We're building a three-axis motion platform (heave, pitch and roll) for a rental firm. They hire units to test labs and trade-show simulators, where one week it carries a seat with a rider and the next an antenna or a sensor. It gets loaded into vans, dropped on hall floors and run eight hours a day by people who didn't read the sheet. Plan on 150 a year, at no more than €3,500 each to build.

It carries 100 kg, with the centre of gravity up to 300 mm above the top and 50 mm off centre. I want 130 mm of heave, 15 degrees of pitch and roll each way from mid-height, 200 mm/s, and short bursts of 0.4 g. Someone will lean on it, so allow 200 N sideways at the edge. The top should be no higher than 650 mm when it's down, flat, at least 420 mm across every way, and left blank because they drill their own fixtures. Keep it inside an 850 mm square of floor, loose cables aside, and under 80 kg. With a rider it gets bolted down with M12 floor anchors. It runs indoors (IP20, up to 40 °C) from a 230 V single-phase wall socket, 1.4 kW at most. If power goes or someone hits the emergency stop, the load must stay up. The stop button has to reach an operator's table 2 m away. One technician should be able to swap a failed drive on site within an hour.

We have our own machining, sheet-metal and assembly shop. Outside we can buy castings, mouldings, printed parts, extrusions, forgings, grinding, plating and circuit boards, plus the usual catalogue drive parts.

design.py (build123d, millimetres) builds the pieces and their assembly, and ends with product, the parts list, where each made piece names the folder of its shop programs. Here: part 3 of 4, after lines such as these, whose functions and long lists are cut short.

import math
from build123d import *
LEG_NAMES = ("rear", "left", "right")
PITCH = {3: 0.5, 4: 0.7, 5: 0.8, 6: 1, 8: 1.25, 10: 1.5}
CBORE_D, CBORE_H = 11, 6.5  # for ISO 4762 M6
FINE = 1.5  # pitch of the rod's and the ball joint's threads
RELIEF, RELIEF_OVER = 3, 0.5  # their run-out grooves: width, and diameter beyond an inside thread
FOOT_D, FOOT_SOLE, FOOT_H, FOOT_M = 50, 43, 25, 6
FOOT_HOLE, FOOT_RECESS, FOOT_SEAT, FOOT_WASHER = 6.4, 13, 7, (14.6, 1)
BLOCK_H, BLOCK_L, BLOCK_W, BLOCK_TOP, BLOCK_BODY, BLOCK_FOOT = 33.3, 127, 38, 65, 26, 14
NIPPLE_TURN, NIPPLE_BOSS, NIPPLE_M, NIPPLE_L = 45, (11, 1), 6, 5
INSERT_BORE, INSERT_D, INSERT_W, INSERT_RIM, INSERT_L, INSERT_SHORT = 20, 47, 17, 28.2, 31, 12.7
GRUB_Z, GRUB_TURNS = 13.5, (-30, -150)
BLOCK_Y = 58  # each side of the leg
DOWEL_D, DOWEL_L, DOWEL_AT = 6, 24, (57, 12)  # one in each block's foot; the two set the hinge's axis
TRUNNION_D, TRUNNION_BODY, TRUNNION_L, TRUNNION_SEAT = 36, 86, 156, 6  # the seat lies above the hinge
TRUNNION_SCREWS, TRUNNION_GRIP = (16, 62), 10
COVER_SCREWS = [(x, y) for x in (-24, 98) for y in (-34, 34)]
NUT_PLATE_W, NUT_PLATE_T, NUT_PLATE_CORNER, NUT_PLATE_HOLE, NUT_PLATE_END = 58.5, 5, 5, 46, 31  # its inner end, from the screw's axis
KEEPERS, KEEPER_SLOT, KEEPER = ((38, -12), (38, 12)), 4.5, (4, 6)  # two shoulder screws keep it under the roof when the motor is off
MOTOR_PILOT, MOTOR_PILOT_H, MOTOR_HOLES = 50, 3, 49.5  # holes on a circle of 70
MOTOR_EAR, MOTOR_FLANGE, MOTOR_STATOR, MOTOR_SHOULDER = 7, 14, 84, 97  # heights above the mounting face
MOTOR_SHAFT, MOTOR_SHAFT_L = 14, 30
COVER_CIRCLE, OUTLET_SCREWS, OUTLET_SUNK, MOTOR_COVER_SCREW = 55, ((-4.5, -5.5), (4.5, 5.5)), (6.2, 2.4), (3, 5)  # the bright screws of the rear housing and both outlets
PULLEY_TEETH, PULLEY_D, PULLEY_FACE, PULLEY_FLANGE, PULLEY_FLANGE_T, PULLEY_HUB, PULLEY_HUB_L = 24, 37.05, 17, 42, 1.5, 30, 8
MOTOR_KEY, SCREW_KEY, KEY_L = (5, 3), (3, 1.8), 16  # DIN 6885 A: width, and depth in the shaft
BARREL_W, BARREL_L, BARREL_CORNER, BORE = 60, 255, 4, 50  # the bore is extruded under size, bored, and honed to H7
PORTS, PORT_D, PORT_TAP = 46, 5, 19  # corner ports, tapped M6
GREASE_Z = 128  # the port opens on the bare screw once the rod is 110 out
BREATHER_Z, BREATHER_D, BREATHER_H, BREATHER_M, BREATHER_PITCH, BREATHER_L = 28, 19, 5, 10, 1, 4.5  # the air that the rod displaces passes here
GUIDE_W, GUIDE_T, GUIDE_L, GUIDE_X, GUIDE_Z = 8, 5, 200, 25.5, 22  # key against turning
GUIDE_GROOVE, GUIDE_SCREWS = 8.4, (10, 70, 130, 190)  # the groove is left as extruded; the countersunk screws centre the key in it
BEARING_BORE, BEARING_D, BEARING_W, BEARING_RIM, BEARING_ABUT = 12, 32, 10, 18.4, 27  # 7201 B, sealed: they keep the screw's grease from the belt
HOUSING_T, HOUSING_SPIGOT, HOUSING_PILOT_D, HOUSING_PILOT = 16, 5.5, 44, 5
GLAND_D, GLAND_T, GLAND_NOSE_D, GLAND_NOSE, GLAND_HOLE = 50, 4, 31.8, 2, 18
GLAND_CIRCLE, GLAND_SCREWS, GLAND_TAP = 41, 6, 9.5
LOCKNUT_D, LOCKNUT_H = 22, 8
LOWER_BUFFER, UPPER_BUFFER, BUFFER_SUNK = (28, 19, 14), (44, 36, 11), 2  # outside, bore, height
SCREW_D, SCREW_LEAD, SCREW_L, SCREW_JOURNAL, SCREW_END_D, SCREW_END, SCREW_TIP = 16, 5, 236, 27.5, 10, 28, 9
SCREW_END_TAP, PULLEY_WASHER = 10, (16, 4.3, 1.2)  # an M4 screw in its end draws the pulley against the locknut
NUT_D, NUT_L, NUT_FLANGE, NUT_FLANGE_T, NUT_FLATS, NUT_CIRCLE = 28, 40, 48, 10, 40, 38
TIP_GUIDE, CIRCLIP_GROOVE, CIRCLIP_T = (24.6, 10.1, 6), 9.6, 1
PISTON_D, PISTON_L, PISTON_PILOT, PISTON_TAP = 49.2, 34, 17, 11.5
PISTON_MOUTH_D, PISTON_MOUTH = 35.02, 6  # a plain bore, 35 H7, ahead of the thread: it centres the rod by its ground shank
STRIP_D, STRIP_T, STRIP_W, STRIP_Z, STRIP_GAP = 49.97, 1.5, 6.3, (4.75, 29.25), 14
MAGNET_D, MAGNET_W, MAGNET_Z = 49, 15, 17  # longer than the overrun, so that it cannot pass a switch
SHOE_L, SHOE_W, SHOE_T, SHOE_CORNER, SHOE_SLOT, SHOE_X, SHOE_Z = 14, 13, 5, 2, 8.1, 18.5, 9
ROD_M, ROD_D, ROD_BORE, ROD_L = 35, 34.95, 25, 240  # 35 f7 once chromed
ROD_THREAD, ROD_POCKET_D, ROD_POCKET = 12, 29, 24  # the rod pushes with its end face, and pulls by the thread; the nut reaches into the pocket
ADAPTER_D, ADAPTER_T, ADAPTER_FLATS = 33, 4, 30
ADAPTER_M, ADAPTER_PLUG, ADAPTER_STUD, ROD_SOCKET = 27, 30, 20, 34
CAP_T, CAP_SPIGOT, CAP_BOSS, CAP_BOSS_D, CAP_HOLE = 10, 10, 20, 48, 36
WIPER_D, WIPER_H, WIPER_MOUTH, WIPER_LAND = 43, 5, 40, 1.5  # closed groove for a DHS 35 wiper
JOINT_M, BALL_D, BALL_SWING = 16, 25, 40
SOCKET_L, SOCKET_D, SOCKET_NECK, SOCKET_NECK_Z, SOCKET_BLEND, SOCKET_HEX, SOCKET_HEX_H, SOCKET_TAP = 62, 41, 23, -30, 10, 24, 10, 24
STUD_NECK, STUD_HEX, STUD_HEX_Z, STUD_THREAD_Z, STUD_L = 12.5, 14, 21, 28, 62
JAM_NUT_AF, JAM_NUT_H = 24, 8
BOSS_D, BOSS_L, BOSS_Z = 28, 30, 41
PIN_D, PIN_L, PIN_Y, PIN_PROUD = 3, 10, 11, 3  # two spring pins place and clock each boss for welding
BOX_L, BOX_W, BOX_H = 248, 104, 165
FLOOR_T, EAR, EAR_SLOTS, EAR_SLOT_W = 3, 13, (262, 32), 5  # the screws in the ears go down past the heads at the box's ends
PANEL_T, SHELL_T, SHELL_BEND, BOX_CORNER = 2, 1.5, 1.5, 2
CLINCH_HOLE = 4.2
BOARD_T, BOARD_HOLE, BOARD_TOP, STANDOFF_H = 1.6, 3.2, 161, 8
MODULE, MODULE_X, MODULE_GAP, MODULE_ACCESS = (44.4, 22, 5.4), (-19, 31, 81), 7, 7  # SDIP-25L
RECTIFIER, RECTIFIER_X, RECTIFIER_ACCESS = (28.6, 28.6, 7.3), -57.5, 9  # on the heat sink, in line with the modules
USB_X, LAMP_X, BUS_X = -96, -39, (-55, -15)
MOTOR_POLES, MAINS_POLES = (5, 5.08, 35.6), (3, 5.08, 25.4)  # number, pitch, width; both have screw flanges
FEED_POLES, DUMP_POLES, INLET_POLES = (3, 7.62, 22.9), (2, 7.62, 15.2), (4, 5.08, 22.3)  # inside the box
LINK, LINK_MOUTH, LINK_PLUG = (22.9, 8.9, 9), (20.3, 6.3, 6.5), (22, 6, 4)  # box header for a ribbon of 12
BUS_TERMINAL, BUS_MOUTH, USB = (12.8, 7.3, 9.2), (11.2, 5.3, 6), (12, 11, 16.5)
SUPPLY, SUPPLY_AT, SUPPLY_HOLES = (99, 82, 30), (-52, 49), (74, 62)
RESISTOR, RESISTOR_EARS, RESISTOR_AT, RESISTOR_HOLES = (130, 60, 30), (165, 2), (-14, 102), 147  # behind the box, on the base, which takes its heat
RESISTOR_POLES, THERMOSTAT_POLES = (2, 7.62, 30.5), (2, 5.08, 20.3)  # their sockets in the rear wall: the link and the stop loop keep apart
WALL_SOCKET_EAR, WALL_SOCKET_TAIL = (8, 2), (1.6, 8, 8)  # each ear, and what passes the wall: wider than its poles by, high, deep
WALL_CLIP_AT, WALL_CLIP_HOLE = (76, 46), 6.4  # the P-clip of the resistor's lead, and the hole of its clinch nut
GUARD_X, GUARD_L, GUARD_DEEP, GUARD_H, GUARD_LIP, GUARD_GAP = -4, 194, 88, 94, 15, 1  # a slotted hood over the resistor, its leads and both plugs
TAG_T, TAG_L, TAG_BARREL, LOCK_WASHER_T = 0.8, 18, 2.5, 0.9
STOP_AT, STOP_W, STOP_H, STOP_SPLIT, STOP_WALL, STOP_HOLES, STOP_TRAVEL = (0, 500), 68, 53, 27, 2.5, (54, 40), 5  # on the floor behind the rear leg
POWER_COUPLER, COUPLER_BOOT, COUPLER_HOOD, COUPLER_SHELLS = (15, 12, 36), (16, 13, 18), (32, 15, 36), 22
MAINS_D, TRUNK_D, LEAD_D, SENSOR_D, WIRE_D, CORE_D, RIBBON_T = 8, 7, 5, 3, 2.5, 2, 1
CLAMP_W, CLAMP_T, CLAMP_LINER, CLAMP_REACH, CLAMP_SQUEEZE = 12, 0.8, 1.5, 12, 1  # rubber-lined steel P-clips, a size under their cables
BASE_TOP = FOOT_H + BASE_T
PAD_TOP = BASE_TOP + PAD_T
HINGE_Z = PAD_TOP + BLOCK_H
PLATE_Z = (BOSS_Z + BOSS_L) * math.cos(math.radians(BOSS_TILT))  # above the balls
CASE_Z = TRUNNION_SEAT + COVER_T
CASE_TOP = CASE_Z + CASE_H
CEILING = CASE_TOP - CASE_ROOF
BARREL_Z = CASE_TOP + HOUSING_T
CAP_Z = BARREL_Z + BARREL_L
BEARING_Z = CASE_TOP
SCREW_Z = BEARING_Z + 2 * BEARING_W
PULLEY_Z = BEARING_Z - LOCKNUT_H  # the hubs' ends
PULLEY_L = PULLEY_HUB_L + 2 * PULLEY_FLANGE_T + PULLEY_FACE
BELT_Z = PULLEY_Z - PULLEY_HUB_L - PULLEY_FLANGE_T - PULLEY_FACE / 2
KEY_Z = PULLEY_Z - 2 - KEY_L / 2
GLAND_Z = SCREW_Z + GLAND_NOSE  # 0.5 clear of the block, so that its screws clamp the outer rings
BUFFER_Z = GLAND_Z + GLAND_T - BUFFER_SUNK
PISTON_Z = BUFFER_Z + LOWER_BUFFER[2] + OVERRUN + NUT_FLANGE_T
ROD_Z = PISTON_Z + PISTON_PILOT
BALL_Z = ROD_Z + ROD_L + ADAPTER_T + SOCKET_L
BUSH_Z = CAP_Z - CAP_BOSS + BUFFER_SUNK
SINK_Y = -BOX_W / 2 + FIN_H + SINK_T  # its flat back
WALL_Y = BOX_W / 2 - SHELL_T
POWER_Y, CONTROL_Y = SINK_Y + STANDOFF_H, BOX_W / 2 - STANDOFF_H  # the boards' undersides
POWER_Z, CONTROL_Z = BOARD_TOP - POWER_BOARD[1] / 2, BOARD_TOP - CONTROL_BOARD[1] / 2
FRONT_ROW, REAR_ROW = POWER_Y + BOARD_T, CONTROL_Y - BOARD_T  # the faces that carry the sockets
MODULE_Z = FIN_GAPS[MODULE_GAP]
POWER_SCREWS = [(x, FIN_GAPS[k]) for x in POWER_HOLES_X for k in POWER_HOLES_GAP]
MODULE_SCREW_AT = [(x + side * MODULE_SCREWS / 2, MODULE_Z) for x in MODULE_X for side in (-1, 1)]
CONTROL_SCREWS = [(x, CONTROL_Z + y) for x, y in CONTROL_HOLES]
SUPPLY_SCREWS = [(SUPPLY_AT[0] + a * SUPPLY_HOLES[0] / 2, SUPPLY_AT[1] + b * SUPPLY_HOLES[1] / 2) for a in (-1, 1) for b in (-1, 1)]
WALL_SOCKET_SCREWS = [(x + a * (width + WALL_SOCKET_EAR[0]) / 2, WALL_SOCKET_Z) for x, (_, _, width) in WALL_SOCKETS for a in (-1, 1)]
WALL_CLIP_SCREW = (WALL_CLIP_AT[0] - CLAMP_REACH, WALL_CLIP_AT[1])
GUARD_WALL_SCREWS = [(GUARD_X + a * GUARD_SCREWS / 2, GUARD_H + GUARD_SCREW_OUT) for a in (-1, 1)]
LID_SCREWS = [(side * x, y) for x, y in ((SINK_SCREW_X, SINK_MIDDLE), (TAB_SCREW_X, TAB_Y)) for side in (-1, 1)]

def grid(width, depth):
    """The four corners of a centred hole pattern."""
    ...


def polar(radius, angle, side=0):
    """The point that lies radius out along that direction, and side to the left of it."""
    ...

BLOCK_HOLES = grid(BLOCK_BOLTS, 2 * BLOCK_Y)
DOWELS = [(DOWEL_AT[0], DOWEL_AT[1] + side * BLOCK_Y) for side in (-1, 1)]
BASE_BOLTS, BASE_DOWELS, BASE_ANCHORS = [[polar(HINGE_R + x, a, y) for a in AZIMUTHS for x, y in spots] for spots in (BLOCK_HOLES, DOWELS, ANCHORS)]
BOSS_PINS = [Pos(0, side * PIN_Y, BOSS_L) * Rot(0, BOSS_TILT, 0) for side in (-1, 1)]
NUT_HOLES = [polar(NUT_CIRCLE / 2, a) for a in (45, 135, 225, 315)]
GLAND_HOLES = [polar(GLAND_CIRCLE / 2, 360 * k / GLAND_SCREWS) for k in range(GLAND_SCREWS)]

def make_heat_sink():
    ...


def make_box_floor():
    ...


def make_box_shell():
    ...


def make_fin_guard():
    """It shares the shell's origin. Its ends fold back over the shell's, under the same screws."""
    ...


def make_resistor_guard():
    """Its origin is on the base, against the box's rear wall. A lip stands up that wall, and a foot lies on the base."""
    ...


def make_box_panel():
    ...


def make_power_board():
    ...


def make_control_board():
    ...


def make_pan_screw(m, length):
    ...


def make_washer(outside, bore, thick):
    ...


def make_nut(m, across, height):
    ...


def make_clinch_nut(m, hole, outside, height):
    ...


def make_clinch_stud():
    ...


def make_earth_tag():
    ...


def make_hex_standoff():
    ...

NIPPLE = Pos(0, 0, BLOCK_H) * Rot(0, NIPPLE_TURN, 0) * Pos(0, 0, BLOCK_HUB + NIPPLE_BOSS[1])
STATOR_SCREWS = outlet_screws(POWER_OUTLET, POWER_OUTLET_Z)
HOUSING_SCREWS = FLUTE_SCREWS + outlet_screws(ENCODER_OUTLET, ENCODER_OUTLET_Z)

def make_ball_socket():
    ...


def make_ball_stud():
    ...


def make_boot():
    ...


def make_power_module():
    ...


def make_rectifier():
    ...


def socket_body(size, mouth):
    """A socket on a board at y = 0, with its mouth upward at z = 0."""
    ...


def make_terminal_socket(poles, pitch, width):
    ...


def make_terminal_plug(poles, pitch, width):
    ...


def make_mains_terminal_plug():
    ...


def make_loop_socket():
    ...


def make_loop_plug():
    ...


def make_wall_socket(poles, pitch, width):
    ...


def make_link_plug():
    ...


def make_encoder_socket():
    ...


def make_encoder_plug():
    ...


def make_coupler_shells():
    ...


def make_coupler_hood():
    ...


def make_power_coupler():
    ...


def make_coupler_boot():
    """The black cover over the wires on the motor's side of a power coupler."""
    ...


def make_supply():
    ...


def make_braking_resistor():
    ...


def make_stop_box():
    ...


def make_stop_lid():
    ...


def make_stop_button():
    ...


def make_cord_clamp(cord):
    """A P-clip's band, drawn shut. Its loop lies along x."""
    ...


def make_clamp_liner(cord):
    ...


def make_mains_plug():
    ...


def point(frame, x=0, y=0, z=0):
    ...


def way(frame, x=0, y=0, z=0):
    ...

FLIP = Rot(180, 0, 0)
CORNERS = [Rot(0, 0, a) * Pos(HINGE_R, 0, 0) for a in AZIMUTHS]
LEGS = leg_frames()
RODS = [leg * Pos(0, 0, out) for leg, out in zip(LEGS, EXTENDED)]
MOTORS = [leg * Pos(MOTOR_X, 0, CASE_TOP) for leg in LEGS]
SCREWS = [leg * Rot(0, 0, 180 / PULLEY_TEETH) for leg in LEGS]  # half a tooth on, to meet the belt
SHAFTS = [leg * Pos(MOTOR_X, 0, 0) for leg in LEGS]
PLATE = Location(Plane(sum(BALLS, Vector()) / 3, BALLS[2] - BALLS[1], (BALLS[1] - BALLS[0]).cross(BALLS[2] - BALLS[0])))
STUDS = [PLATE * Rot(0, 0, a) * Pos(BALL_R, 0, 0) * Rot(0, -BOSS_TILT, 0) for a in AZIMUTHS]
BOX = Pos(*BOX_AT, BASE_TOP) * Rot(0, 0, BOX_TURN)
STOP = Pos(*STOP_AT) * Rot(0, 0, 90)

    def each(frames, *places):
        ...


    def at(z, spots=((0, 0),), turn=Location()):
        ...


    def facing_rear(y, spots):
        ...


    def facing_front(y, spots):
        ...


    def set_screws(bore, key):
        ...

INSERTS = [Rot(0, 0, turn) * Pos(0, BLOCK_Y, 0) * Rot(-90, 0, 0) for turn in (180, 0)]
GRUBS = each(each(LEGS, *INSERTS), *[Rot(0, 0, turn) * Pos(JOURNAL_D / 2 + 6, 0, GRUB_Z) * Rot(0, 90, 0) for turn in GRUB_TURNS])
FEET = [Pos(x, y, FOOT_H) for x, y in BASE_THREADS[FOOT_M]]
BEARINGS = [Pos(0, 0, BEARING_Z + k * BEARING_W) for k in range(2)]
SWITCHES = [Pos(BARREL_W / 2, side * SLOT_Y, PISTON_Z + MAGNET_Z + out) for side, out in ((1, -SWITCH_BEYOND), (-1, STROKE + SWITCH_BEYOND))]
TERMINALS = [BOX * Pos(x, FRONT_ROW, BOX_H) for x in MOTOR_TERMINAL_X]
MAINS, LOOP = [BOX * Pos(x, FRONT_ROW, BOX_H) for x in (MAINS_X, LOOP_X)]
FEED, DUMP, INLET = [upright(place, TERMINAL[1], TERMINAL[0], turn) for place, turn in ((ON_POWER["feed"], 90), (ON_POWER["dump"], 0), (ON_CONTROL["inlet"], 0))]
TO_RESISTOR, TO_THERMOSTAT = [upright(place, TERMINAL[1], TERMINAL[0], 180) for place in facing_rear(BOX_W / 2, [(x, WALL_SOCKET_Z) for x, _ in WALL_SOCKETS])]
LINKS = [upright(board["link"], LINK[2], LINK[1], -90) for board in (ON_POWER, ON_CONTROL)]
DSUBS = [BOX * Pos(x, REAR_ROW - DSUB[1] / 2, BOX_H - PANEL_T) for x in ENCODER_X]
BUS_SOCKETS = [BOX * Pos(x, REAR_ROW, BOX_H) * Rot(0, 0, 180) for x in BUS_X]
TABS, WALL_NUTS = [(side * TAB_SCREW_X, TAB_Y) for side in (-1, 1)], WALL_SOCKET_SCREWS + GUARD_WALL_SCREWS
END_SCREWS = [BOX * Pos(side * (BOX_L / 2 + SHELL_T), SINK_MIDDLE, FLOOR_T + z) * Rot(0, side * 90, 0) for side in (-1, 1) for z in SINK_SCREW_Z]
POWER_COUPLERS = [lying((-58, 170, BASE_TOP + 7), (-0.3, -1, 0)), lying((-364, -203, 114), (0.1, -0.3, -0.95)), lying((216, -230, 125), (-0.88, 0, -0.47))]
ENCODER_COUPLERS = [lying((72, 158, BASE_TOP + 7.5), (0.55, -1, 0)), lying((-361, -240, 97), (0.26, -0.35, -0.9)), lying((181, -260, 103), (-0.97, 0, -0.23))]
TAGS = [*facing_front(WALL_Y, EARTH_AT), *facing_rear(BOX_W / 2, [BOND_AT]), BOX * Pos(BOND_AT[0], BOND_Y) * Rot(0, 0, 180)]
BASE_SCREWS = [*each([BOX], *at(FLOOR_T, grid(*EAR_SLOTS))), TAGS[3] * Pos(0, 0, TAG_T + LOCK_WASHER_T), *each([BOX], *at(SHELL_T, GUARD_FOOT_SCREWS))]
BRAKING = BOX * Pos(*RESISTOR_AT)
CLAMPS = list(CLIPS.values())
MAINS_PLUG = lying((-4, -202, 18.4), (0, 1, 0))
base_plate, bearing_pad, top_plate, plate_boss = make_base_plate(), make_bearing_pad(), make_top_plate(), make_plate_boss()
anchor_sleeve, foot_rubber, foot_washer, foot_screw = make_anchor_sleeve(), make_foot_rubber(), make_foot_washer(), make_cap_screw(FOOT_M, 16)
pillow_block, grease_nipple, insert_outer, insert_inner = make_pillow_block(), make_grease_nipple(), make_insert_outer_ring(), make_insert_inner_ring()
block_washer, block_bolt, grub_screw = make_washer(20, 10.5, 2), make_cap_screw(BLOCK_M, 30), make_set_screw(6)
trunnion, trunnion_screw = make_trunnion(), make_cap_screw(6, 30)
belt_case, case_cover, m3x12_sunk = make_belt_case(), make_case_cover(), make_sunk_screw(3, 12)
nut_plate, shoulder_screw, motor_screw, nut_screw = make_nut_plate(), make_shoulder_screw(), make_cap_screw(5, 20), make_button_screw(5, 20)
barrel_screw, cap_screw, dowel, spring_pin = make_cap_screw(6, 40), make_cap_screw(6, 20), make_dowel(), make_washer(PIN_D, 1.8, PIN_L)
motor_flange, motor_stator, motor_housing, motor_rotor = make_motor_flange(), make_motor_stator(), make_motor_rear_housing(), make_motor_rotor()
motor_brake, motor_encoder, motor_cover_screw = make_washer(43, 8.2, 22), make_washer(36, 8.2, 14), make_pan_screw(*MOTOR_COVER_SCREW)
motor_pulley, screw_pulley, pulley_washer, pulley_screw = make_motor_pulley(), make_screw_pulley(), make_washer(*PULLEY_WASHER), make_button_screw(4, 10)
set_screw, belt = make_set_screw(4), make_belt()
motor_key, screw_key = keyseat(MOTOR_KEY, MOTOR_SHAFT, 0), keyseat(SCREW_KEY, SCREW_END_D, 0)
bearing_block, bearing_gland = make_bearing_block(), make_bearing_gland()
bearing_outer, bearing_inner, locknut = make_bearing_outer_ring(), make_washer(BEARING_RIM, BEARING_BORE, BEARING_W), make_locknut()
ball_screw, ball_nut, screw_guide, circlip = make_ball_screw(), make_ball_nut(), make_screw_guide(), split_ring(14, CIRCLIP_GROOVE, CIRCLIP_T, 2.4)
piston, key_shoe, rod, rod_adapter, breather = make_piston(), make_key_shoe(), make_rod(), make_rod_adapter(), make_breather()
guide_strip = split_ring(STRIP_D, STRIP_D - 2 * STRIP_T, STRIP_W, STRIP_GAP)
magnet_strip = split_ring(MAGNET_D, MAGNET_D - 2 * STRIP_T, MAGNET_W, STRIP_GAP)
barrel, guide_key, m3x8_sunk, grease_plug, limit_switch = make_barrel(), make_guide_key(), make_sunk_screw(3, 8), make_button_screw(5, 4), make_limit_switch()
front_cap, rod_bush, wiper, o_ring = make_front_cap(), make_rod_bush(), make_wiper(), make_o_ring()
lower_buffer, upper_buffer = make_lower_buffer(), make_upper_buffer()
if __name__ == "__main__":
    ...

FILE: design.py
    ball_socket, ball_stud, boot, jam_nut = make_ball_socket(), make_ball_stud(), make_boot(), make_nut(JOINT_M, JAM_NUT_AF, JAM_NUT_H)
    m3x4, m3x6, m3x8, m3x12, m4x10, m4x16, m5x10 = [make_pan_screw(m, length) for m, length in ((3, 4), (3, 6), (3, 8), (3, 12), (4, 10), (4, 16), (5, 10))]
    clinch_nut, clinch_standoff, hex_standoff = make_clinch_nut(3, CLINCH_HOLE, 6.3, 1.5), make_washer(CLINCH_HOLE, 3, STANDOFF_H), make_hex_standoff()
    clinch_stud, m4_nut, earth_tag = make_clinch_stud(), make_nut(4, 7, 3.2), make_earth_tag()
    wall_washer, lock_washer = make_washer(7, 3.2, 0.5), make_washer(7.6, 4.1, LOCK_WASHER_T)
    power_module, terminal_socket, terminal_plug = make_power_module(), make_terminal_socket(*MOTOR_POLES), make_terminal_plug(*MOTOR_POLES)
    link_socket, link_plug, lead_clamp, lead_liner = socket_body(LINK, LINK_MOUTH), make_link_plug(), make_cord_clamp(TRUNK_D), make_clamp_liner(TRUNK_D)
    encoder_socket, encoder_plug = make_encoder_socket(), make_encoder_plug()
    bus_socket, usb_socket = socket_body(BUS_TERMINAL, BUS_MOUTH), socket_body(USB, (8.5, 7.8, 9))
    power_coupler, coupler_boot, coupler_shells, coupler_hood = make_power_coupler(), make_coupler_boot(), make_coupler_shells(), make_coupler_hood()

    assembly = Compound(children=[
        Pos(0, 0, FOOT_H) * base_plate,  # Base plate-1
        *[p * bearing_pad for p in each(CORNERS, *at(BASE_TOP))],  # Bearing pad
        *[p * anchor_sleeve for p in at(FOOT_H, BASE_ANCHORS)],  # Anchor sleeve
        *[p * foot_rubber for p in FEET],  # Foot rubber
        *[p * foot_washer for p in FEET],  # Foot washer
        *[p * foot_screw for p in each(FEET, *at(-FOOT_SEAT, turn=FLIP))],  # Foot screw
        *[p * dowel for p in each(CORNERS, *at(PAD_TOP - DOWEL_L / 2, DOWELS))],  # Block dowel
        *[p * pillow_block for p in each(CORNERS, *at(PAD_TOP, [(0, -BLOCK_Y), (0, BLOCK_Y)]))],  # Pillow block
        *[p * grease_nipple for p in each(each(CORNERS, *at(PAD_TOP, [(0, -BLOCK_Y), (0, BLOCK_Y)])), NIPPLE)],  # Grease nipple
        *[p * insert_outer for p in each(each(CORNERS, *at(HINGE_Z)), *INSERTS)],  # Insert outer ring
        *[p * insert_inner for p in each(LEGS, *INSERTS)],  # Insert inner ring
        *[p * grub_screw for p in GRUBS],  # Grub screw
        *[p * block_washer for p in each(CORNERS, *at(PAD_TOP + BLOCK_FOOT, BLOCK_HOLES))],  # Block washer
        *[p * block_bolt for p in each(CORNERS, *at(PAD_TOP + BLOCK_FOOT + 2, BLOCK_HOLES))],  # Block bolt
        *[p * trunnion for p in each(LEGS, Rot(90, 0, 0))],  # Trunnion
        *[p * trunnion_screw for p in each(LEGS, *at(TRUNNION_SEAT - TRUNNION_GRIP, grid(*TRUNNION_SCREWS), FLIP))],  # Trunnion screw
        *[p * case_cover for p in each(LEGS, *at(TRUNNION_SEAT))],  # Case cover
        *[p * m3x12_sunk for p in each(LEGS, *at(TRUNNION_SEAT, COVER_SCREWS, FLIP))],  # Cover screw
        *[p * belt_case for p in each(LEGS, *at(CASE_Z))],  # Belt case
        *[p * barrel_screw for p in each(LEGS, *at(CEILING, grid(PORTS, PORTS), FLIP))],  # Barrel screw
        *[p * nut_plate for p in each(LEGS, *at(CEILING - NUT_PLATE_T))],  # Nut plate
        *[p * shoulder_screw for p in each(LEGS, *at(CEILING, KEEPERS, FLIP))],  # Keeper screw
        *[p * motor_screw for p in each(MOTORS, *at(MOTOR_EAR, grid(MOTOR_HOLES, MOTOR_HOLES)))],  # Motor screw
        *[p * motor_flange for p in MOTORS],  # Motor flange
        *[p * motor_stator for p in each(MOTORS, *at(MOTOR_FLANGE))],  # Motor stator
        *[p * motor_housing for p in each(MOTORS, *at(MOTOR_STATOR))],  # Motor rear housing
        *[p * motor_cover_screw for p in each(MOTORS, *STATOR_SCREWS, *HOUSING_SCREWS)],  # Motor cover screw
        *[p * motor_brake for p in each(MOTORS, *at(MOTOR_STATOR))],  # Motor brake
        *[p * motor_encoder for p in each(MOTORS, *at(MOTOR_STATOR + 22))],  # Motor encoder
        *[p * motor_rotor for p in MOTORS],  # Motor rotor
        *[p * motor_key for p in each(SHAFTS, *at(KEY_Z))],  # Motor key
        *[p * motor_pulley for p in each(SHAFTS, *at(PULLEY_Z))],  # Motor pulley
        *[p * set_screw for p in each(SHAFTS, *set_screws(MOTOR_SHAFT, MOTOR_KEY))],  # Motor set screw
        *[p * belt for p in each(LEGS, *at(BELT_Z))],  # Belt
        *[p * screw_key for p in each(SCREWS, *at(KEY_Z))],  # Screw key
        *[p * screw_pulley for p in each(SCREWS, *at(PULLEY_Z))],  # Screw pulley
        *[p * pulley_washer for p in each(SCREWS, *at(PULLEY_Z - PULLEY_L, turn=FLIP))],  # Pulley washer
        *[p * pulley_screw for p in each(SCREWS, *at(PULLEY_Z - PULLEY_L - PULLEY_WASHER[2], turn=FLIP))],  # Pulley screw
        *[p * bearing_block for p in each(LEGS, *at(CASE_TOP))],  # Bearing block
        *[p * bearing_outer for p in each(LEGS, *BEARINGS)],  # Bearing outer ring
        *[p * bearing_inner for p in each(SCREWS, *BEARINGS)],  # Bearing inner ring
        *[p * locknut for p in each(SCREWS, *at(BEARING_Z - LOCKNUT_H))],  # Locknut
        *[p * bearing_gland for p in each(LEGS, *at(GLAND_Z))],  # Bearing gland
        *[p * m3x12_sunk for p in each(LEGS, *at(GLAND_Z + GLAND_T, GLAND_HOLES))],  # Gland screw
        *[p * lower_buffer for p in each(LEGS, *at(BUFFER_Z))],  # Lower buffer
        *[p * o_ring for p in each(LEGS, *at(BARREL_Z + HOUSING_SPIGOT / 2), *at(CAP_Z - CAP_SPIGOT / 2))],  # O-ring
        *[p * ball_screw for p in each(SCREWS, *at(SCREW_Z))],  # Ball screw
        *[p * screw_guide for p in each(SCREWS, *at(SCREW_Z + SCREW_L))],  # Screw guide
        *[p * circlip for p in each(SCREWS, *at(SCREW_Z + SCREW_L + TIP_GUIDE[2] + CIRCLIP_T / 2 + 0.05))],  # Circlip
        *[p * ball_nut for p in each(RODS, *at(PISTON_Z))],  # Ball nut
        *[p * nut_screw for p in each(RODS, *at(PISTON_Z - NUT_FLANGE_T, NUT_HOLES, FLIP))],  # Nut screw
        *[p * piston for p in each(RODS, *at(PISTON_Z))],  # Piston
        *[p * key_shoe for p in each(RODS, Pos(SHOE_X, 0, PISTON_Z + SHOE_Z) * Rot(0, 90, 0))],  # Key shoe
        *[p * guide_strip for p in each(RODS, *[Pos(0, 0, PISTON_Z + z) for z in STRIP_Z])],  # Guide strip
        *[p * magnet_strip for p in each(RODS, *at(PISTON_Z + MAGNET_Z))],  # Magnet strip
        *[p * rod for p in each(RODS, *at(ROD_Z))],  # Rod
        *[p * rod_adapter for p in each(RODS, *at(ROD_Z + ROD_L))],  # Rod adapter
        *[p * barrel for p in each(LEGS, *at(BARREL_Z))],  # Barrel
        *[p * guide_key for p in each(LEGS, Pos(GUIDE_X, 0, BARREL_Z + GUIDE_Z) * Rot(0, -90, 0))],  # Guide key
        *[p * m3x8_sunk for p in each(LEGS, *[Pos(BARREL_W / 2, 0, BARREL_Z + GUIDE_Z + z) * Rot(0, 90, 0) for z in GUIDE_SCREWS])],  # Key screw
        *[p * grease_plug for p in each(LEGS, Pos(0, BARREL_W / 2, BARREL_Z + GREASE_Z) * Rot(-90, 0, 0))],  # Grease plug
        *[p * breather for p in each(LEGS, Pos(0, -BARREL_W / 2, BARREL_Z + BREATHER_Z) * Rot(90, 0, 0))],  # Breather
        *[p * limit_switch for p in each(LEGS, *SWITCHES)],  # Limit switch
        *[p * front_cap for p in each(LEGS, *at(CAP_Z))],  # Front cap
        *[p * cap_screw for p in each(LEGS, *at(CAP_Z + CAP_T - CBORE_H, grid(PORTS, PORTS)))],  # Cap screw
        *[p * rod_bush for p in each(LEGS, *at(BUSH_Z))],  # Rod bush
        *[p * upper_buffer for p in each(LEGS, *at(BUSH_Z - UPPER_BUFFER[2]))],  # Upper buffer
        *[p * wiper for p in each(LEGS, *at(CAP_Z + CAP_T - WIPER_LAND - WIPER_H))],  # Wiper
        *[p * ball_socket for p in each(RODS, *at(BALL_Z))],  # Ball socket
        *[p * boot for p in each(RODS, *at(BALL_Z))],  # Boot
        *[p * ball_stud for p in STUDS],  # Ball stud
        *[p * jam_nut for p in each(STUDS, *at(BOSS_Z - JAM_NUT_H))],  # Jam nut
        *[p * plate_boss for p in each(STUDS, *at(BOSS_Z))],  # Plate boss
        *[p * spring_pin for p in each(each(each(STUDS, *at(BOSS_Z)), *BOSS_PINS), *at(PIN_PROUD - PIN_L))],  # Boss pin
        PLATE * Pos(0, 0, PLATE_Z) * top_plate,  # Top plate-1
        BOX * make_box_floor(),  # Box floor-1
        BOX * Pos(0, SINK_Y, FLOOR_T) * make_heat_sink(),  # Heat sink-1
        BOX * Pos(0, 0, FLOOR_T) * make_box_shell(),  # Box shell-1
        BOX * Pos(0, 0, FLOOR_T) * make_fin_guard(),  # Fin guard-1
        BOX * Pos(0, 0, BOX_H - PANEL_T) * make_box_panel(),  # Box panel-1
        *[p * m3x8_sunk for p in each([BOX], *at(0, LID_SCREWS, FLIP))],  # Floor screw
        *[p * m3x8 for p in each([BOX], *at(BOX_H, LID_SCREWS)) + END_SCREWS + facing_rear(BOX_W / 2 + WALL_SOCKET_EAR[1], WALL_SOCKET_SCREWS)],  # Box screw
        *[p * clinch_nut for p in each([BOX], *at(FLOOR_T + SHELL_T, TABS), *at(BOX_H - PANEL_T - SHELL_T, TABS, FLIP)) + facing_front(WALL_Y, WALL_NUTS)],  # Clinch nut
        facing_front(WALL_Y, [WALL_CLIP_SCREW])[0] * make_clinch_nut(5, WALL_CLIP_HOLE, 8.7, 2),  # Clip nut-1
        *[p * m4x10 for p in BASE_SCREWS],  # Base screw
        *[p * hex_standoff for p in facing_rear(SINK_Y, POWER_SCREWS)],  # Hex standoff
        *[p * power_module for p in facing_rear(SINK_Y, [(x, MODULE_Z) for x in MODULE_X])],  # Power module
        *[p * m3x12 for p in facing_rear(SINK_Y + MODULE[2], MODULE_SCREW_AT)],  # Module screw
        facing_rear(SINK_Y, [(RECTIFIER_X, MODULE_Z)])[0] * make_rectifier(),  # Rectifier-1
        facing_rear(SINK_Y + RECTIFIER[2], [(RECTIFIER_X, MODULE_Z)])[0] * m4x16,  # Rectifier screw-1
        BOX * Pos(0, POWER_Y, POWER_Z) * Rot(-90, 0, 0) * make_power_board(),  # Power board-1
        BOX * Pos(0, CONTROL_Y, CONTROL_Z) * Rot(90, 0, 0) * make_control_board(),  # Control board-1
        *[p * clinch_standoff for p in facing_front(BOX_W / 2, CONTROL_SCREWS)],  # Clinch standoff
        *[p * m3x6 for p in facing_rear(FRONT_ROW, POWER_SCREWS) + facing_front(REAR_ROW, CONTROL_SCREWS)],  # Board screw
        facing_front(WALL_Y, [SUPPLY_AT])[0] * make_supply(),  # Supply-1
        BRAKING * make_braking_resistor(),  # Braking resistor-1
        *[p * m5x10 for p in each([BRAKING], *at(RESISTOR_EARS[1], [(side * RESISTOR_HOLES / 2, 0) for side in (-1, 1)]))],  # Resistor screw
        BOX * Pos(GUARD_X, BOX_W / 2) * make_resistor_guard(),  # Resistor guard-1
        *[p * m3x6 for p in facing_rear(BOX_W / 2 + SHELL_T, GUARD_WALL_SCREWS)],  # Guard screw
        *[p * wall_washer for p in facing_rear(BOX_W / 2, SUPPLY_SCREWS)],  # Wall washer
        *[p * m3x4 for p in facing_rear(BOX_W / 2 + 0.5, SUPPLY_SCREWS)],  # Wall screw
        *[p * clinch_stud for p in each(TAGS[:3], *at(-SHELL_T))],  # Earth stud
        *[p * earth_tag for p in TAGS],  # Earth tag
        *[p * lock_washer for p in each(TAGS, *at(TAG_T))],  # Lock washer
        *[p * m4_nut for p in each(TAGS[:3], *at(TAG_T + LOCK_WASHER_T))],  # Earth nut
        *[p * terminal_socket for p in TERMINALS],  # Terminal socket
        *[p * terminal_plug for p in TERMINALS],  # Terminal plug
        TO_RESISTOR * make_wall_socket(*RESISTOR_POLES),  # Wall socket-1
        TO_RESISTOR * make_terminal_plug(*RESISTOR_POLES),  # Wall plug-1
        TO_THERMOSTAT * make_wall_socket(*THERMOSTAT_POLES),  # Thermostat socket-1
        TO_THERMOSTAT * make_terminal_plug(*THERMOSTAT_POLES),  # Thermostat plug-1
        MAINS * make_terminal_socket(*MAINS_POLES),  # Mains terminal socket-1
        MAINS * make_mains_terminal_plug(),  # Mains terminal plug-1
        LOOP * make_loop_socket(),  # Stop loop socket-1
        LOOP * make_loop_plug(),  # Stop loop plug-1
        FEED * make_terminal_socket(*FEED_POLES),  # Feed socket-1
        FEED * make_terminal_plug(*FEED_POLES),  # Feed plug-1
        DUMP * make_terminal_socket(*DUMP_POLES),  # Chopper socket-1
        DUMP * make_terminal_plug(*DUMP_POLES),  # Chopper plug-1
        INLET * make_terminal_socket(*INLET_POLES),  # Inlet socket-1
        INLET * make_terminal_plug(*INLET_POLES),  # Inlet plug-1
        *[p * link_socket for p in LINKS],  # Link socket
        *[p * link_plug for p in LINKS],  # Link plug
        *[p * encoder_socket for p in DSUBS],  # Encoder socket
        *[p * encoder_plug for p in DSUBS],  # Encoder plug
        *[p * bus_socket for p in BUS_SOCKETS],  # Bus socket
        BOX * Pos(USB_X, REAR_ROW, BOX_H) * Rot(0, 0, 180) * usb_socket,  # USB socket-1
        *[p * power_coupler for p in POWER_COUPLERS],  # Power coupler
        *[p * coupler_boot for p in each(POWER_COUPLERS, *at(-POWER_COUPLER[2] / 2))],  # Coupler boot
        *[p * coupler_shells for p in ENCODER_COUPLERS],  # Encoder coupler
        *[p * coupler_hood for p in each(each(ENCODER_COUPLERS, Location(), FLIP), Pos(0, 0, COUPLER_SHELLS / 2))],  # Coupler hood
        CLAMPS[0] * make_cord_clamp(MAINS_D),  # Cord clamp-1
        CLAMPS[0] * make_clamp_liner(MAINS_D),  # Cord liner-1
        *[p * lead_clamp for p in CLAMPS[1:]],  # Lead clamp
        *[p * lead_liner for p in CLAMPS[1:]],  # Lead liner
        *[p * m5x10 for p in each(CLAMPS, Pos(0, CLAMP_REACH, 2 * CLAMP_T))],  # Clamp screw
        MAINS_PLUG * make_mains_plug(),  # Mains plug-1
        STOP * make_stop_box(),  # Stop box-1
        STOP * Pos(0, 0, STOP_H) * make_stop_lid(),  # Stop lid-1
        STOP * Pos(0, 0, STOP_H) * make_stop_button(),  # Stop button-1
    ])

    def made(name, material, finish, **more):
        return {name: {"folder": name.lower().replace(" ", "_"), "material": material, "finish": finish, **more}}

    def bought(name, what, finish=None, material=None, grams=None, **more):
        return {name: {key: value for key, value in dict(bought=what, finish=finish, material=material, grams=grams, **more).items() if value is not None}}

    def thread(male, d, pitch, start, end):
        start, end = [p if isinstance(p, tuple) else (0, 0, p) for p in (start, end)]
        return {"male": male, "d": d, "pitch": pitch, "from": start, "to": end}

    def hub_threads(bore):
        return [thread(False, 4, PITCH[4], (*polar(bore / 2, a), -PULLEY_HUB_L / 2), (*polar(PULLEY_HUB / 2, a), -PULLEY_HUB_L / 2)) for a in (0, 90)]

    def cover_threads(places, foot):
        m, length = MOTOR_COVER_SCREW
        return [thread(False, m, PITCH[m], *[tuple(point(Pos(0, 0, -foot) * place, z=z)) for z in (0, -length - 1.5)]) for place in places]

    STEEL, ALUMINIUM, TURNED = "mild steel S235", "aluminium 6061-T6", "free-cutting steel 11SMnPb30"
    MOTOR = "AC servo motor 60 frame, 220 V 400 W, 1.27 N m, 3000 rpm, with 24 V brake of 1.3 N m and 17 bit absolute encoder"
    BLOCK = "cast pillow block bearing unit UCP204, bore 20, insert with two grub screws, foot reamed for a 6 mm dowel"
    SCREW = "ball screw and nut 16 x 5, thread 236 long, 13.5 kN, ends machined to drawing"
    BEARING = "angular contact ball bearing 7201 B-2RS, 12 x 32 x 10, sealed and greased, matched for a back-to-back pair"
    JOINT = "axial ball joint (tie-rod type), ball 25, M16x1.5 at both ends, 40 degrees each way, with rubber boot"
    FOOT = "rubber foot 50 x 25, screw hole M6, 68 kg"
    STATION = "emergency stop button in its box, 40 mm head, latching, two normally closed contacts"
    CORD_CLIP, LEAD_CLIP = [f"rubber-lined steel P-clip cable clamp, bore {cord - CLAMP_SQUEEZE}, strain relief, for an M5 screw" for cord in (MAINS_D, TRUNK_D)]
    POWER_PAIR = "inline cable connector pair, Mini-Fit Jr type, 6 poles, latched and keyed, 600 V 9 A"
    COUPLER = "inline D-sub cable connector pair, 9 poles, with hoods"
    BLACK, BRIGHT = "black steel", "bright steel"

    pieces = {name: entry for piece in [
        made("Base plate", STEEL, "black paint"),
        made("Bearing pad", STEEL, "black paint"),
        made("Anchor sleeve", STEEL, "black paint"),
        made("Top plate", STEEL, "#55565a steel"),
        made("Plate boss", STEEL, "steel", threads=[thread(False, JOINT_M, FINE, 0, BOSS_L)]),
        made("Trunnion", "steel C45", "blackened steel"),
        made("Belt case", ALUMINIUM, "#1c1c1e anodised"),
        made("Case cover", ALUMINIUM, "#1c1c1e anodised"),
        made("Nut plate", STEEL, "zinc steel"),
        made("Bearing block", ALUMINIUM, "aluminium"),
        made("Bearing gland", TURNED, "blackened steel"),
        made("Barrel", "aluminium 6063-T6", "aluminium"),
        made("Guide key", "steel C45", BRIGHT),
        made("Piston", ALUMINIUM, "aluminium", threads=[thread(False, ROD_M, FINE, PISTON_PILOT + RELIEF, PISTON_L - PISTON_MOUTH)]),
        made("Key shoe", "acetal (POM)", "white plastic"),
        made("Rod", "steel C45", "chrome", threads=[thread(True, ROD_M, FINE, 0, ROD_THREAD), thread(False, ADAPTER_M, FINE, ROD_L - ROD_SOCKET + RELIEF, ROD_L)]),
        made("Rod adapter", "steel C45", "blackened steel",
             threads=[thread(True, ADAPTER_M, FINE, -RELIEF, -ADAPTER_PLUG), thread(True, JOINT_M, FINE, ADAPTER_T + RELIEF, ADAPTER_T + ADAPTER_STUD)]),
        made("Front cap", ALUMINIUM, "#1c1c1e anodised"),
        made("Rod bush", "phosphor bronze", "bronze"),
        made("Screw guide", "acetal (POM)", "white plastic"),
        made("Lower buffer", "TPU", "#c98a2b rubber"),
        made("Upper buffer", "TPU", "#c98a2b rubber"),
        made("Heat sink", "aluminium 6063-T6", "#1c1c1e anodised"),
        made("Box floor", "aluminium 5052-H32", "#8e9296 paint"),
        made("Box shell", "steel DC01", "#8e9296 paint"),
        made("Box panel", "aluminium 5052-H32", "#8e9296 paint"),
        made("Resistor guard", "galvanised steel DX51D", "zinc steel"),
        made("Fin guard", "galvanised steel DX51D", "zinc steel"),
        made("Power board", "FR4", "green plastic"),
        made("Control board", "FR4", "green plastic"),
        bought("Foot rubber", FOOT, "black rubber", "rubber", 50),
        bought("Foot washer", FOOT, "zinc steel", "steel", 1),
        bought("Foot screw", "ISO4762 M6x16"),
        bought("Pillow block", BLOCK, "#5c6b64 paint", "cast iron", 500,
               threads=[thread(False, NIPPLE_M, PITCH[NIPPLE_M], *[tuple(point(NIPPLE, z=z)) for z in (0, -NIPPLE_L - 2)])]),
        bought("Grease nipple", BLOCK, "zinc steel", "steel", 2, threads=[thread(True, NIPPLE_M, PITCH[NIPPLE_M], 0, -NIPPLE_L)]),
        bought("Insert outer ring", BLOCK, "dark grey steel", "bearing steel 100Cr6", 88),
        bought("Insert inner ring", BLOCK, BRIGHT, "bearing steel 100Cr6", 72,
               threads=[thread(False, 6, PITCH[6], *[(*polar(d / 2, a), GRUB_Z) for d in (INSERT_BORE, INSERT_RIM)]) for a in GRUB_TURNS]),
        bought("Grub screw", BLOCK, BLACK, "steel", 1, threads=[thread(True, 6, PITCH[6], 0, -6)]),
        bought("Block dowel", "ISO2338 6x24"),
        bought("Boss pin", "spring pin 3 x 10, ISO 8752", BLACK, "spring steel", 0.3),
        bought("Block washer", "ISO7089 M10"),
        bought("Block bolt", "ISO4762 M10x30", BLACK),
        bought("Trunnion screw", "ISO4762 M6x30", BLACK),
        bought("Cover screw", "ISO10642 M3x12", BLACK),
        bought("Barrel screw", "ISO4762 M6x40", BLACK),
        bought("Motor screw", "ISO4762 M5x20"),
        bought("Keeper screw", "shoulder screw 4 x 6, M3, 12.9", BLACK, "alloy steel 12.9", 1.7, threads=[thread(True, 3, PITCH[3], -1.5, -7)]),
        bought("Nut screw", "ISO7380 M5x20", BLACK),
        bought("Gland screw", "ISO10642 M3x12"),
        bought("Key screw", "ISO10642 M3x8"),
        bought("Cap screw", "ISO4762 M6x20", BLACK),
        bought("Grease plug", "ISO7380 M5x4", BLACK),
        bought("Breather", "breather plug M10x1 with filter, cap 19", "#e8dc28 plastic", "PA6", 2, threads=[thread(True, BREATHER_M, BREATHER_PITCH, 0, -BREATHER_L)]),
        bought("Jam nut", "ISO4035 M16x1.5"),
        bought("Motor set screw", "ISO4026 M4x6", BLACK),
        bought("Pulley screw", "ISO7380 M4x10", BLACK),
        bought("Pulley washer", "large or penny washer M4, 16 x 1.2, zinc steel", "zinc steel", "steel", 1.8),
        bought("Motor flange", MOTOR, "aluminium", "aluminium", 130),
        bought("Motor stator", MOTOR, "#2c2c2e paint", "electrical steel and copper", 720, threads=cover_threads(STATOR_SCREWS, MOTOR_FLANGE)),
        bought("Motor rear housing", MOTOR, "black plastic", "aluminium", 110, threads=cover_threads(HOUSING_SCREWS, MOTOR_STATOR)),
        bought("Motor cover screw", MOTOR, BRIGHT, "steel", 0.5, threads=[thread(True, MOTOR_COVER_SCREW[0], PITCH[MOTOR_COVER_SCREW[0]], 0, -MOTOR_COVER_SCREW[1])]),
        bought("Motor brake", MOTOR, "dark grey steel", "steel", 240),
        bought("Motor encoder", MOTOR, "green plastic", "plastic", 30),
        bought("Motor rotor", MOTOR, BRIGHT, "steel", 370),
        bought("Motor key", "round-ended key 5 x 5 x 16, DIN 6885 A", BRIGHT, "steel", 3),
        bought("Screw key", "round-ended key 3 x 3 x 16, DIN 6885 A", BRIGHT, "steel", 1),
        bought("Motor pulley", "timing pulley HTD 5M, 24 teeth, 15 mm belt, bore 14, keyway, one flange, beside the hub", "aluminium", "aluminium 6061", 57, threads=hub_threads(MOTOR_SHAFT)),
        bought("Screw pulley", "timing pulley HTD 5M, 24 teeth, 15 mm belt, bore 10, keyway, one flange, away from the hub", "aluminium", "aluminium 6061", 62),
        bought("Belt", "timing belt round-tooth 5 mm, 15 wide, endless, 275 long, 55 teeth", "black rubber", "rubber", 14, flexible=True),
        bought("Bearing outer ring", BEARING, BRIGHT, "bearing steel 100Cr6", 26),
        bought("Bearing inner ring", BEARING, BRIGHT, "bearing steel 100Cr6", 11),
        bought("Locknut", "precision bearing locknut M12x1, 22 x 8, self-locking", BLACK, "steel", 14, threads=[thread(False, BEARING_BORE, 1, 0, LOCKNUT_H)]),
        bought("Ball screw", SCREW, BRIGHT, "bearing steel", 390,
               threads=[thread(True, SCREW_D, SCREW_LEAD, 0, SCREW_L), thread(True, BEARING_BORE, 1, -SCREW_JOURNAL, 2 - 2 * BEARING_W),
                        thread(False, 4, PITCH[4], -SCREW_JOURNAL - SCREW_END, SCREW_END_TAP - SCREW_JOURNAL - SCREW_END)]),
        bought("Ball nut", SCREW, "grey steel", "bearing steel", 220, threads=[thread(False, SCREW_D, SCREW_LEAD, -NUT_FLANGE_T, NUT_L)]),
        bought("Circlip", "shaft circlip DIN 471 10 x 1, groove 9.6 x 1.1", BLACK, "spring steel", 0.4, flexible=True),
        bought("Guide strip", "PTFE-bronze piston guide strip 6.3 x 1.5", "#b9a66a plastic", "PTFE", 4, flexible=True),
        bought("Magnet strip", "rubber-bonded piston magnet strip 15 x 1.5", "#3a2e2a rubber", "rubber", 11, flexible=True),
        bought("O-ring", "ORING 49.5x1.5", "black rubber", "rubber NBR"),
        bought("Wiper", "rod wiper DHS 35 x 43 x 5 / 6.5, polyurethane, for a closed groove", "black rubber", "TPU", 3),
        bought("Limit switch", "magnetic cylinder switch for T-slot, fitted from above, reed contact to 30 V, normally closed, with two-core lead and clamp screw", "black plastic", "PA6", 4),
        bought("Ball socket", JOINT, "#c9cccd zinc", "steel", 225, threads=[thread(False, JOINT_M, FINE, -SOCKET_L, SOCKET_TAP - SOCKET_L)]),
        bought("Ball stud", JOINT, "dark grey steel", "alloy steel", 135, threads=[thread(True, JOINT_M, FINE, STUD_THREAD_Z, STUD_L)]),
        bought("Boot", JOINT, "black rubber", "rubber", 5),
        bought("Floor screw", "ISO10642 M3x8"),
        bought("Box screw", "ISO7045 M3x8"),
        bought("Base screw", "ISO7045 M4x10", BLACK),
        bought("Module screw", "ISO7045 M3x12"),
        bought("Board screw", "ISO7045 M3x6"),
        bought("Wall screw", "ISO7045 M3x4"),
        bought("Wall washer", "ISO7089 M3"),
        bought("Guard screw", "ISO7045 M3x6"),
        bought("Clinch nut", "CLINCH M3"),
        bought("Clip nut", "CLINCH M5"),
        bought("Clinch standoff", "STANDOFF M3x8"),
        bought("Rectifier screw", "ISO7045 M4x16"),
        bought("Resistor screw", "ISO7045 M5x10", BLACK),
        bought("Clamp screw", "ISO7045 M5x10", BLACK),
        bought("Earth stud", "STUD M4x8"),
        bought("Earth nut", "ISO4032 M4"),
        bought("Lock washer", "spring lock washer M4, DIN 127 B, 4.1 x 7.6 x 0.9", "zinc steel", "spring steel", 0.2),
        bought("Earth tag", "crimp ring terminal for an M4 stud and 1.5 mm2 wire", "tin", "copper", 1),
        bought("Hex standoff", "brass board standoff M3, male and female, 8 long", "brass", "brass", 1.8,
               threads=[thread(True, 3, PITCH[3], 0, -6), thread(False, 3, PITCH[3], STANDOFF_H, STANDOFF_H - 6)]),
        bought("Power module", "three-phase IGBT power module STGIPS20C60-H, 600 V 20 A, 6 W loss", "black plastic", "epoxy and copper", 13),
        bought("Rectifier", "bridge rectifier KBPC2510W, 1000 V 25 A, 28.6 x 28.6 x 7.3, wire leads, 9 W loss", "black plastic", "epoxy and copper", 17),
        bought("Supply", "enclosed power supply 24 V 50 W, 2.2 A, 99 x 82 x 30", "aluminium", "aluminium", 230,
               threads=[thread(False, 3, PITCH[3], (x, y, 0), (x, y, 4)) for x, y in grid(*SUPPLY_HOLES)]),
        bought("Braking resistor", "aluminium-housed braking resistor RXLG 60 ohm, 200 W, 165 x 60 x 30, with thermostat that opens at 150 C and sheathed silicone leads",
               "aluminium", "aluminium", 480),
        bought("Terminal socket", "pluggable terminal header, 5 poles, 5.08 mm, threaded flanges, 400 V 12 A in overvoltage category II (320 V in III)", "black plastic", "PA6", 4),
        bought("Terminal plug", "pluggable terminal plug, 5 poles, 5.08 mm, coded, screw flanges, 400 V 12 A in overvoltage category II (320 V in III)", "black plastic", "PA6", 11),
        bought("Wall socket", "feed-through terminal header, 2 poles, 7.62 mm, touch-proof, threaded flanges, 630 V 20 A", "green plastic", "PA6", 9),
        bought("Wall plug", "pluggable terminal plug, 2 poles, 7.62 mm, keyed, screw flanges, 630 V 20 A", "green plastic", "PA6", 9),
        bought("Thermostat socket", "feed-through terminal header, 2 poles, 5.08 mm, threaded flanges, 320 V 12 A", "black plastic", "PA6", 4),
        bought("Thermostat plug", "pluggable terminal plug, 2 poles, 5.08 mm, keyed, screw flanges, 320 V 12 A", "black plastic", "PA6", 5),
        bought("Mains terminal socket", "pluggable terminal header, 3 poles, 5.08 mm, threaded flanges, 320 V 12 A", "black plastic", "PA6", 3),
        bought("Mains terminal plug", "pluggable terminal plug, 3 poles, 5.08 mm, coded, screw flanges, with cord grip (strain relief), 320 V 12 A", "black plastic", "PA6", 10),
        bought("Stop loop socket", "pluggable terminal header, 4 poles, 3.81 mm, 160 V 8 A", "black plastic", "PA6", 1),
        bought("Stop loop plug", "pluggable terminal plug, 4 poles, 3.81 mm, keyed, 160 V 8 A", "black plastic", "PA6", 3),
        *[bought(f"{name} {half}", f"pluggable terminal {kind}, {poles} poles, {pitch} mm, keyed, {630 if pitch > 7 else 320} V 12 A", "green plastic", "PA6", grams * poles)
          for name, (poles, pitch, _) in (("Feed", FEED_POLES), ("Chopper", DUMP_POLES), ("Inlet", INLET_POLES))
          for half, kind, grams in (("socket", "header, upright", 0.5), ("plug", "plug", 2))],
        bought("Link socket", "box header, 2 x 6 poles, 2.54 mm, upright, keyed", "black plastic", "PA6", 1.5),
        bought("Link plug", "ribbon cable plug, 2 x 6 poles, 2.54 mm, keyed", "grey plastic", "PA6", 1.5),
        bought("Encoder socket", "D-sub socket, 9 poles, right-angle", "nickel", "steel and PBT", 9),
        bought("Encoder plug", "D-sub plug, 9 poles, with hood and thumb screws", "black plastic", "ABS", 22),
        bought("Bus socket", "pluggable terminal header, 3 poles, 3.81 mm", "dark grey plastic", "PA6", 1),
        bought("USB socket", "USB type B socket, right-angle", "dark grey steel", "steel", 4),
        bought("Power coupler", POWER_PAIR, "white plastic", "PA6", 10),
        bought("Coupler boot", POWER_PAIR, "black plastic", "PA6", 2),
        bought("Encoder coupler", COUPLER, "nickel", "steel and PBT", 16),
        bought("Coupler hood", COUPLER, "#4a4c50 plastic", "ABS", 14),
        bought("Cord clamp", CORD_CLIP, "zinc steel", "steel", 4.7),
        bought("Cord liner", CORD_CLIP, "black rubber", "rubber", 0.8),
        bought("Lead clamp", LEAD_CLIP, "zinc steel", "steel", 4.4),
        bought("Lead liner", LEAD_CLIP, "black rubber", "rubber", 0.7),
        bought("Mains plug", "European mains plug CEE 7/7, 16 A, moulded on its cord", "#e4e1d8 plastic", "PVC", 42),
        bought("Stop box", STATION, "grey plastic", "ABS", 60),
        bought("Stop lid", STATION, "yellow plastic", "ABS", 54),
        bought("Stop button", STATION, "red plastic", "PA6", 14),
    ] for name, entry in piece.items()}

    IN_A_LEG = {"Anchor sleeve": 2, "Pillow block": 2, "Grease nipple": 2, "Insert outer ring": 2, "Insert inner ring": 2, "Grub screw": 4, "Block washer": 4, "Block bolt": 4, "Trunnion screw": 4, "Cover screw": 4,
                "Barrel screw": 4, "Keeper screw": 2, "Motor screw": 4, "Motor set screw": 2, "Block dowel": 2, "Boss pin": 2, "Bearing outer ring": 2, "Bearing inner ring": 2,
                "Gland screw": GLAND_SCREWS, "O-ring": 2, "Nut screw": 4, "Guide strip": 2, "Key screw": 4, "Limit switch": 2, "Cap screw": 4, "Coupler hood": 2,
                "Motor cover screw": len(STATOR_SCREWS + HOUSING_SCREWS)}
    MOTOR_CASE = ("Motor flange", "Motor stator", "Motor rear housing", "Motor cover screw", "Motor brake", "Motor encoder")
    MOVING = {
        "cylinder": ("Insert inner ring", "Grub screw", "Trunnion", "Trunnion screw", "Case cover", "Cover screw", "Belt case", "Barrel screw", "Nut plate", "Keeper screw", "Motor screw", *MOTOR_CASE,
                     "Belt", "Bearing block", "Bearing outer ring", "Bearing gland", "Gland screw", "Lower buffer", "O-ring", "Barrel", "Guide key", "Key screw",
                     "Grease plug", "Breather", "Limit switch", "Front cap", "Cap screw", "Rod bush", "Upper buffer", "Wiper"),
        "rotor": ("Motor rotor", "Motor key", "Motor pulley", "Motor set screw"),
        "screw": ("Ball screw", "Screw key", "Screw pulley", "Pulley washer", "Pulley screw", "Bearing inner ring", "Locknut", "Screw guide", "Circlip"),
        "rod": ("Ball nut", "Nut screw", "Piston", "Key shoe", "Guide strip", "Magnet strip", "Rod", "Rod adapter", "Ball socket", "Boot"),
    }
    Z = Vector(0, 0, 1)

    def xyz(vector):
        return [round(v, 4) for v in vector]

    def copies(name, last, first=1):
        return [f"{name}-{n}" for n in range(first, last + 1)]

    def of_leg(k, *names):
        return [c for name in names for n in [IN_A_LEG.get(name, 1)] for c in copies(name, k * n + n, k * n + 1)]

    def put(what, toward=None, travel=None, **more):
        return {"put": [what] if isinstance(what, str) else what, **({"from": xyz(toward), "travel": travel} if travel else {}), **more}

    def group(name, steps, toward, travel):
        return [{"group": name, "steps": steps}, put(f"@{name}", toward, travel)]

    def leg_steps(k):
        name, leg = LEG_NAMES[k], LEGS[k]
        up, out, side, stud = way(leg, z=1), way(leg, x=1), way(leg, y=1), way(STUDS[k], z=1)

        def its(*names):
            return of_leg(k, *names)

        spindle = [put(its("Ball screw", "Ball nut")), put(its("Piston"), up, 250), put(its("Nut screw"), -up, 25), put(its("Key shoe"), out, 10), put(its("Screw guide"), up, 15),
                   put(its("Circlip"), way(SCREWS[k], x=-1), 20), put(its("Rod"), up, 230), put(its("Guide strip", "Magnet strip"), in_place="wound")]
        tube = [put(its("Barrel")), put(its("Guide key"), up, 240), put(its("Key screw"), out, 12), put(its("Grease plug"), side, 8), put(its("Breather"), -side, 8)]
        cap = [put(its("Front cap")), put(its("Rod bush"), -up, 35), put(its("Upper buffer"), -up, 8), put(its("Wiper"), up, 8), put(its("O-ring")[1], -up, 30)]
        case = [put(its("Belt case")), put(its("Nut plate"), -up, 45), put(its("Keeper screw"), -up, 50)]
        motor = [put(its(*MOTOR_CASE, "Motor rotor")), put(its("Motor key"), out, 10), put(its("Motor pulley"), -up, 35),
                 *[put(screw, toward, 15) for screw, toward in zip(its("Motor set screw"), (out, side))]]
        return [
            put(its("Bearing block")), *[put(its("Bearing outer ring", "Bearing inner ring")[n::2], up, 30) for n in (0, 1)],
            put(its("Bearing gland"), up, 8), put(its("Gland screw"), up, 15), put(its("Lower buffer"), up, 8), put(its("O-ring")[0], up, 25),
            *group(f"{name} spindle", spindle, up, 80), put(its("Locknut"), -up, 45), put(its("Screw key"), way(SCREWS[k], x=1), 10),
            *group(f"{name} barrel", tube, up, 400), *group(f"{name} cap", cap, up, 150), put(its("Cap screw"), up, 30),
            put(its("Limit switch"), out, 8),  # they are set now, with the screw turned by hand
            *group(f"{name} case", case, -up, 45), put(its("Barrel screw"), -up, 85), *group(f"{name} motor", motor, up, 45), put(its("Motor screw"), up, 145),
            put(its("Belt"), -up, 35), put(its("Screw pulley"), -up, 45), put(its("Pulley washer"), -up, 15), put(its("Pulley screw"), -up, 25),
            put(its("Case cover"), -up, 10), put(its("Cover screw"), -up, 20), put(its("Trunnion"), -up, 20), put(its("Trunnion screw"), -up, 50),
            put(its("Rod adapter"), up, 20), put(its("Ball socket", "Ball stud", "Boot"), up, 25), put(its("Jam nut"), stud, 35),
            *[put(its("Pillow block", "Grease nipple", "Insert outer ring", "Insert inner ring")[n::2] + its("Grub screw")[2 * n:2 * n + 2], hand * side, 40) for n, hand in enumerate((-1, 1))],
        ]

    REAR, RIGHT, NORMAL = way(BOX, y=1), way(BOX, x=1), way(PLATE, z=1)
    POWER_SOCKETS = [*copies("Terminal socket", 3), "Mains terminal socket-1", "Stop loop socket-1", "Feed socket-1", "Chopper socket-1", "Link socket-1"]
    CONTROL_SOCKETS = [*copies("Encoder socket", 3), *copies("Bus socket", 2), "USB socket-1", "Inlet socket-1", "Link socket-2"]
    ON_THE_SINK = [*copies("Power module", 3), "Rectifier-1"]
    power_board = [put("Power board-1"), put(POWER_SOCKETS, REAR, 10), put(ON_THE_SINK, -REAR, 10)]
    control_board = [put("Control board-1"), put(CONTROL_SOCKETS, -REAR, 10)]
    shell = [put("Box shell-1"), *[put(copies("Clinch nut", n + 1, n), path=[xyz(lift * Z), xyz(-60 * REAR)]) for n, lift in ((1, 5), (3, -5))],
             put([*copies("Clinch standoff", 6), *copies("Earth stud", 2)], REAR, 15), put([*copies("Clinch nut", 10, 5), "Clip nut-1", "Earth stud-3"], -REAR, 15),
             *[put(f"{name}-{n}", toward, 15) for n, toward in ((1, -REAR), (2, -REAR), (3, REAR)) for name in ("Earth tag", "Lock washer", "Earth nut")],
             put(["Wall socket-1", "Thermostat socket-1"], REAR, 12), put(copies("Box screw", 12, 9), REAR, 12),
             put("Supply-1", -REAR, 85), put(copies("Wall washer", 4), REAR, 8), put(copies("Wall screw", 4), REAR, 8),
             *group("control board", control_board, -REAR, 80), put(copies("Board screw", 12, 7), -REAR, 80), put(["Inlet plug-1", "Link plug-2"], -REAR, 12)]
    # The shell is wired on its own. Its three leads are long enough to be plugged into the power board while it stands open beside it.
    drive_box = [put("Heat sink-1"), put(copies("Hex standoff", 6), REAR, 10), *group("power board", power_board, REAR, 15),
                 put([*copies("Module screw", 6), "Rectifier screw-1"], REAR, 25), put(copies("Board screw", 6), REAR, 10),
                 put(["Feed plug-1", "Chopper plug-1", "Link plug-1"], REAR, 12),
                 *group("shell", shell, REAR, 90), put("Fin guard-1", -REAR, 50), put(copies("Box screw", 6, 5), -RIGHT, 12), put(copies("Box screw", 8, 7), RIGHT, 12),
                 put("Box floor-1", -Z, 10), put(copies("Floor screw", 4), -Z, 12), put("Box panel-1", Z, 15), put(copies("Box screw", 4), Z, 12)]
    deck = [put("Top plate-1"), *[step for k, name in enumerate(LEG_NAMES) for step in group(
        f"{name} boss", [put(of_leg(k, "Plate boss")), put(of_leg(k, "Boss pin"), NORMAL, 10)], -NORMAL, 10)]]
    # The plate comes last. It is held over the rear stud; the other two rods are then run out to it, while each stud is turned into its boss by its hexagon.
    DRAWN_IN = {c: xyz(way(LEGS[k], z=-35)) for k in (1, 2) for c in of_leg(k, *MOVING["rod"], "Ball stud", "Jam nut")}
    # Threadlocker goes on every thread of the legs that has no lock nut, and on the bolts of blocks and feet.
    order = [
        put("Base plate-1"), put(copies("Bearing pad", 3), Z, 10), put(copies("Anchor sleeve", 6), -Z, 10), put(copies("Block dowel", 6), Z, 15),
        *[put([f"Foot rubber-{n}", f"Foot washer-{n}"], -Z, 12) for n in range(1, len(FEET) + 1)], put(copies("Foot screw", len(FEET)), -Z, 40),
        put(["Lead clamp-4", "Lead liner-4"], -Z, 15), put("Clamp screw-5", -Z, 15),
        *group("drive box", drive_box, Z, 70), put(copies("Base screw", 4), Z, 180),
        *[put(c, Z, 15) for c in ("Earth tag-4", "Lock washer-4", "Base screw-5", "Braking resistor-1", copies("Resistor screw", 2))],
        *[put(c, REAR, 12) for c in (["Wall plug-1", "Thermostat plug-1"], ["Lead clamp-5", "Lead liner-5"], "Clamp screw-6")],
        put("Resistor guard-1", Z, 100), put(copies("Guard screw", 2), REAR, 10), put(copies("Base screw", 7, 6), Z, 15),
        put([*copies("Terminal plug", 3), "Mains terminal plug-1", "Stop loop plug-1", *copies("Encoder plug", 3)], Z, 15),
        *[step for k, name in enumerate(LEG_NAMES) for step in (
            *group(f"{name} leg", leg_steps(k), Z, 30), put(of_leg(k, "Block washer"), Z, 20), put(of_leg(k, "Block bolt"), Z, 40))],
        *[put(of_leg(k, "Power coupler", "Coupler boot"), Z, 20) for k in range(3)],
        *[put(of_leg(k, "Encoder coupler", "Coupler hood"), way(ENCODER_COUPLERS[k], y=1), 20) for k in range(3)], put("Mains plug-1", Z, 20), put(["Stop box-1", "Stop lid-1", "Stop button-1"], Z, 10),
        put(["Cord clamp-1", "Cord liner-1"], Z, 15), *[put([f"Lead clamp-{n}", f"Lead liner-{n}"], Z, 15) for n in (1, 2, 3)], put(copies("Clamp screw", 4), Z, 15),
        {"group": "deck", "steps": deck}, put("@deck", way(STUDS[0], z=1), 30, aside=DRAWN_IN),
    ]

    joints, loops, couples, drives, joins, bends = [], [], [], [], [], []
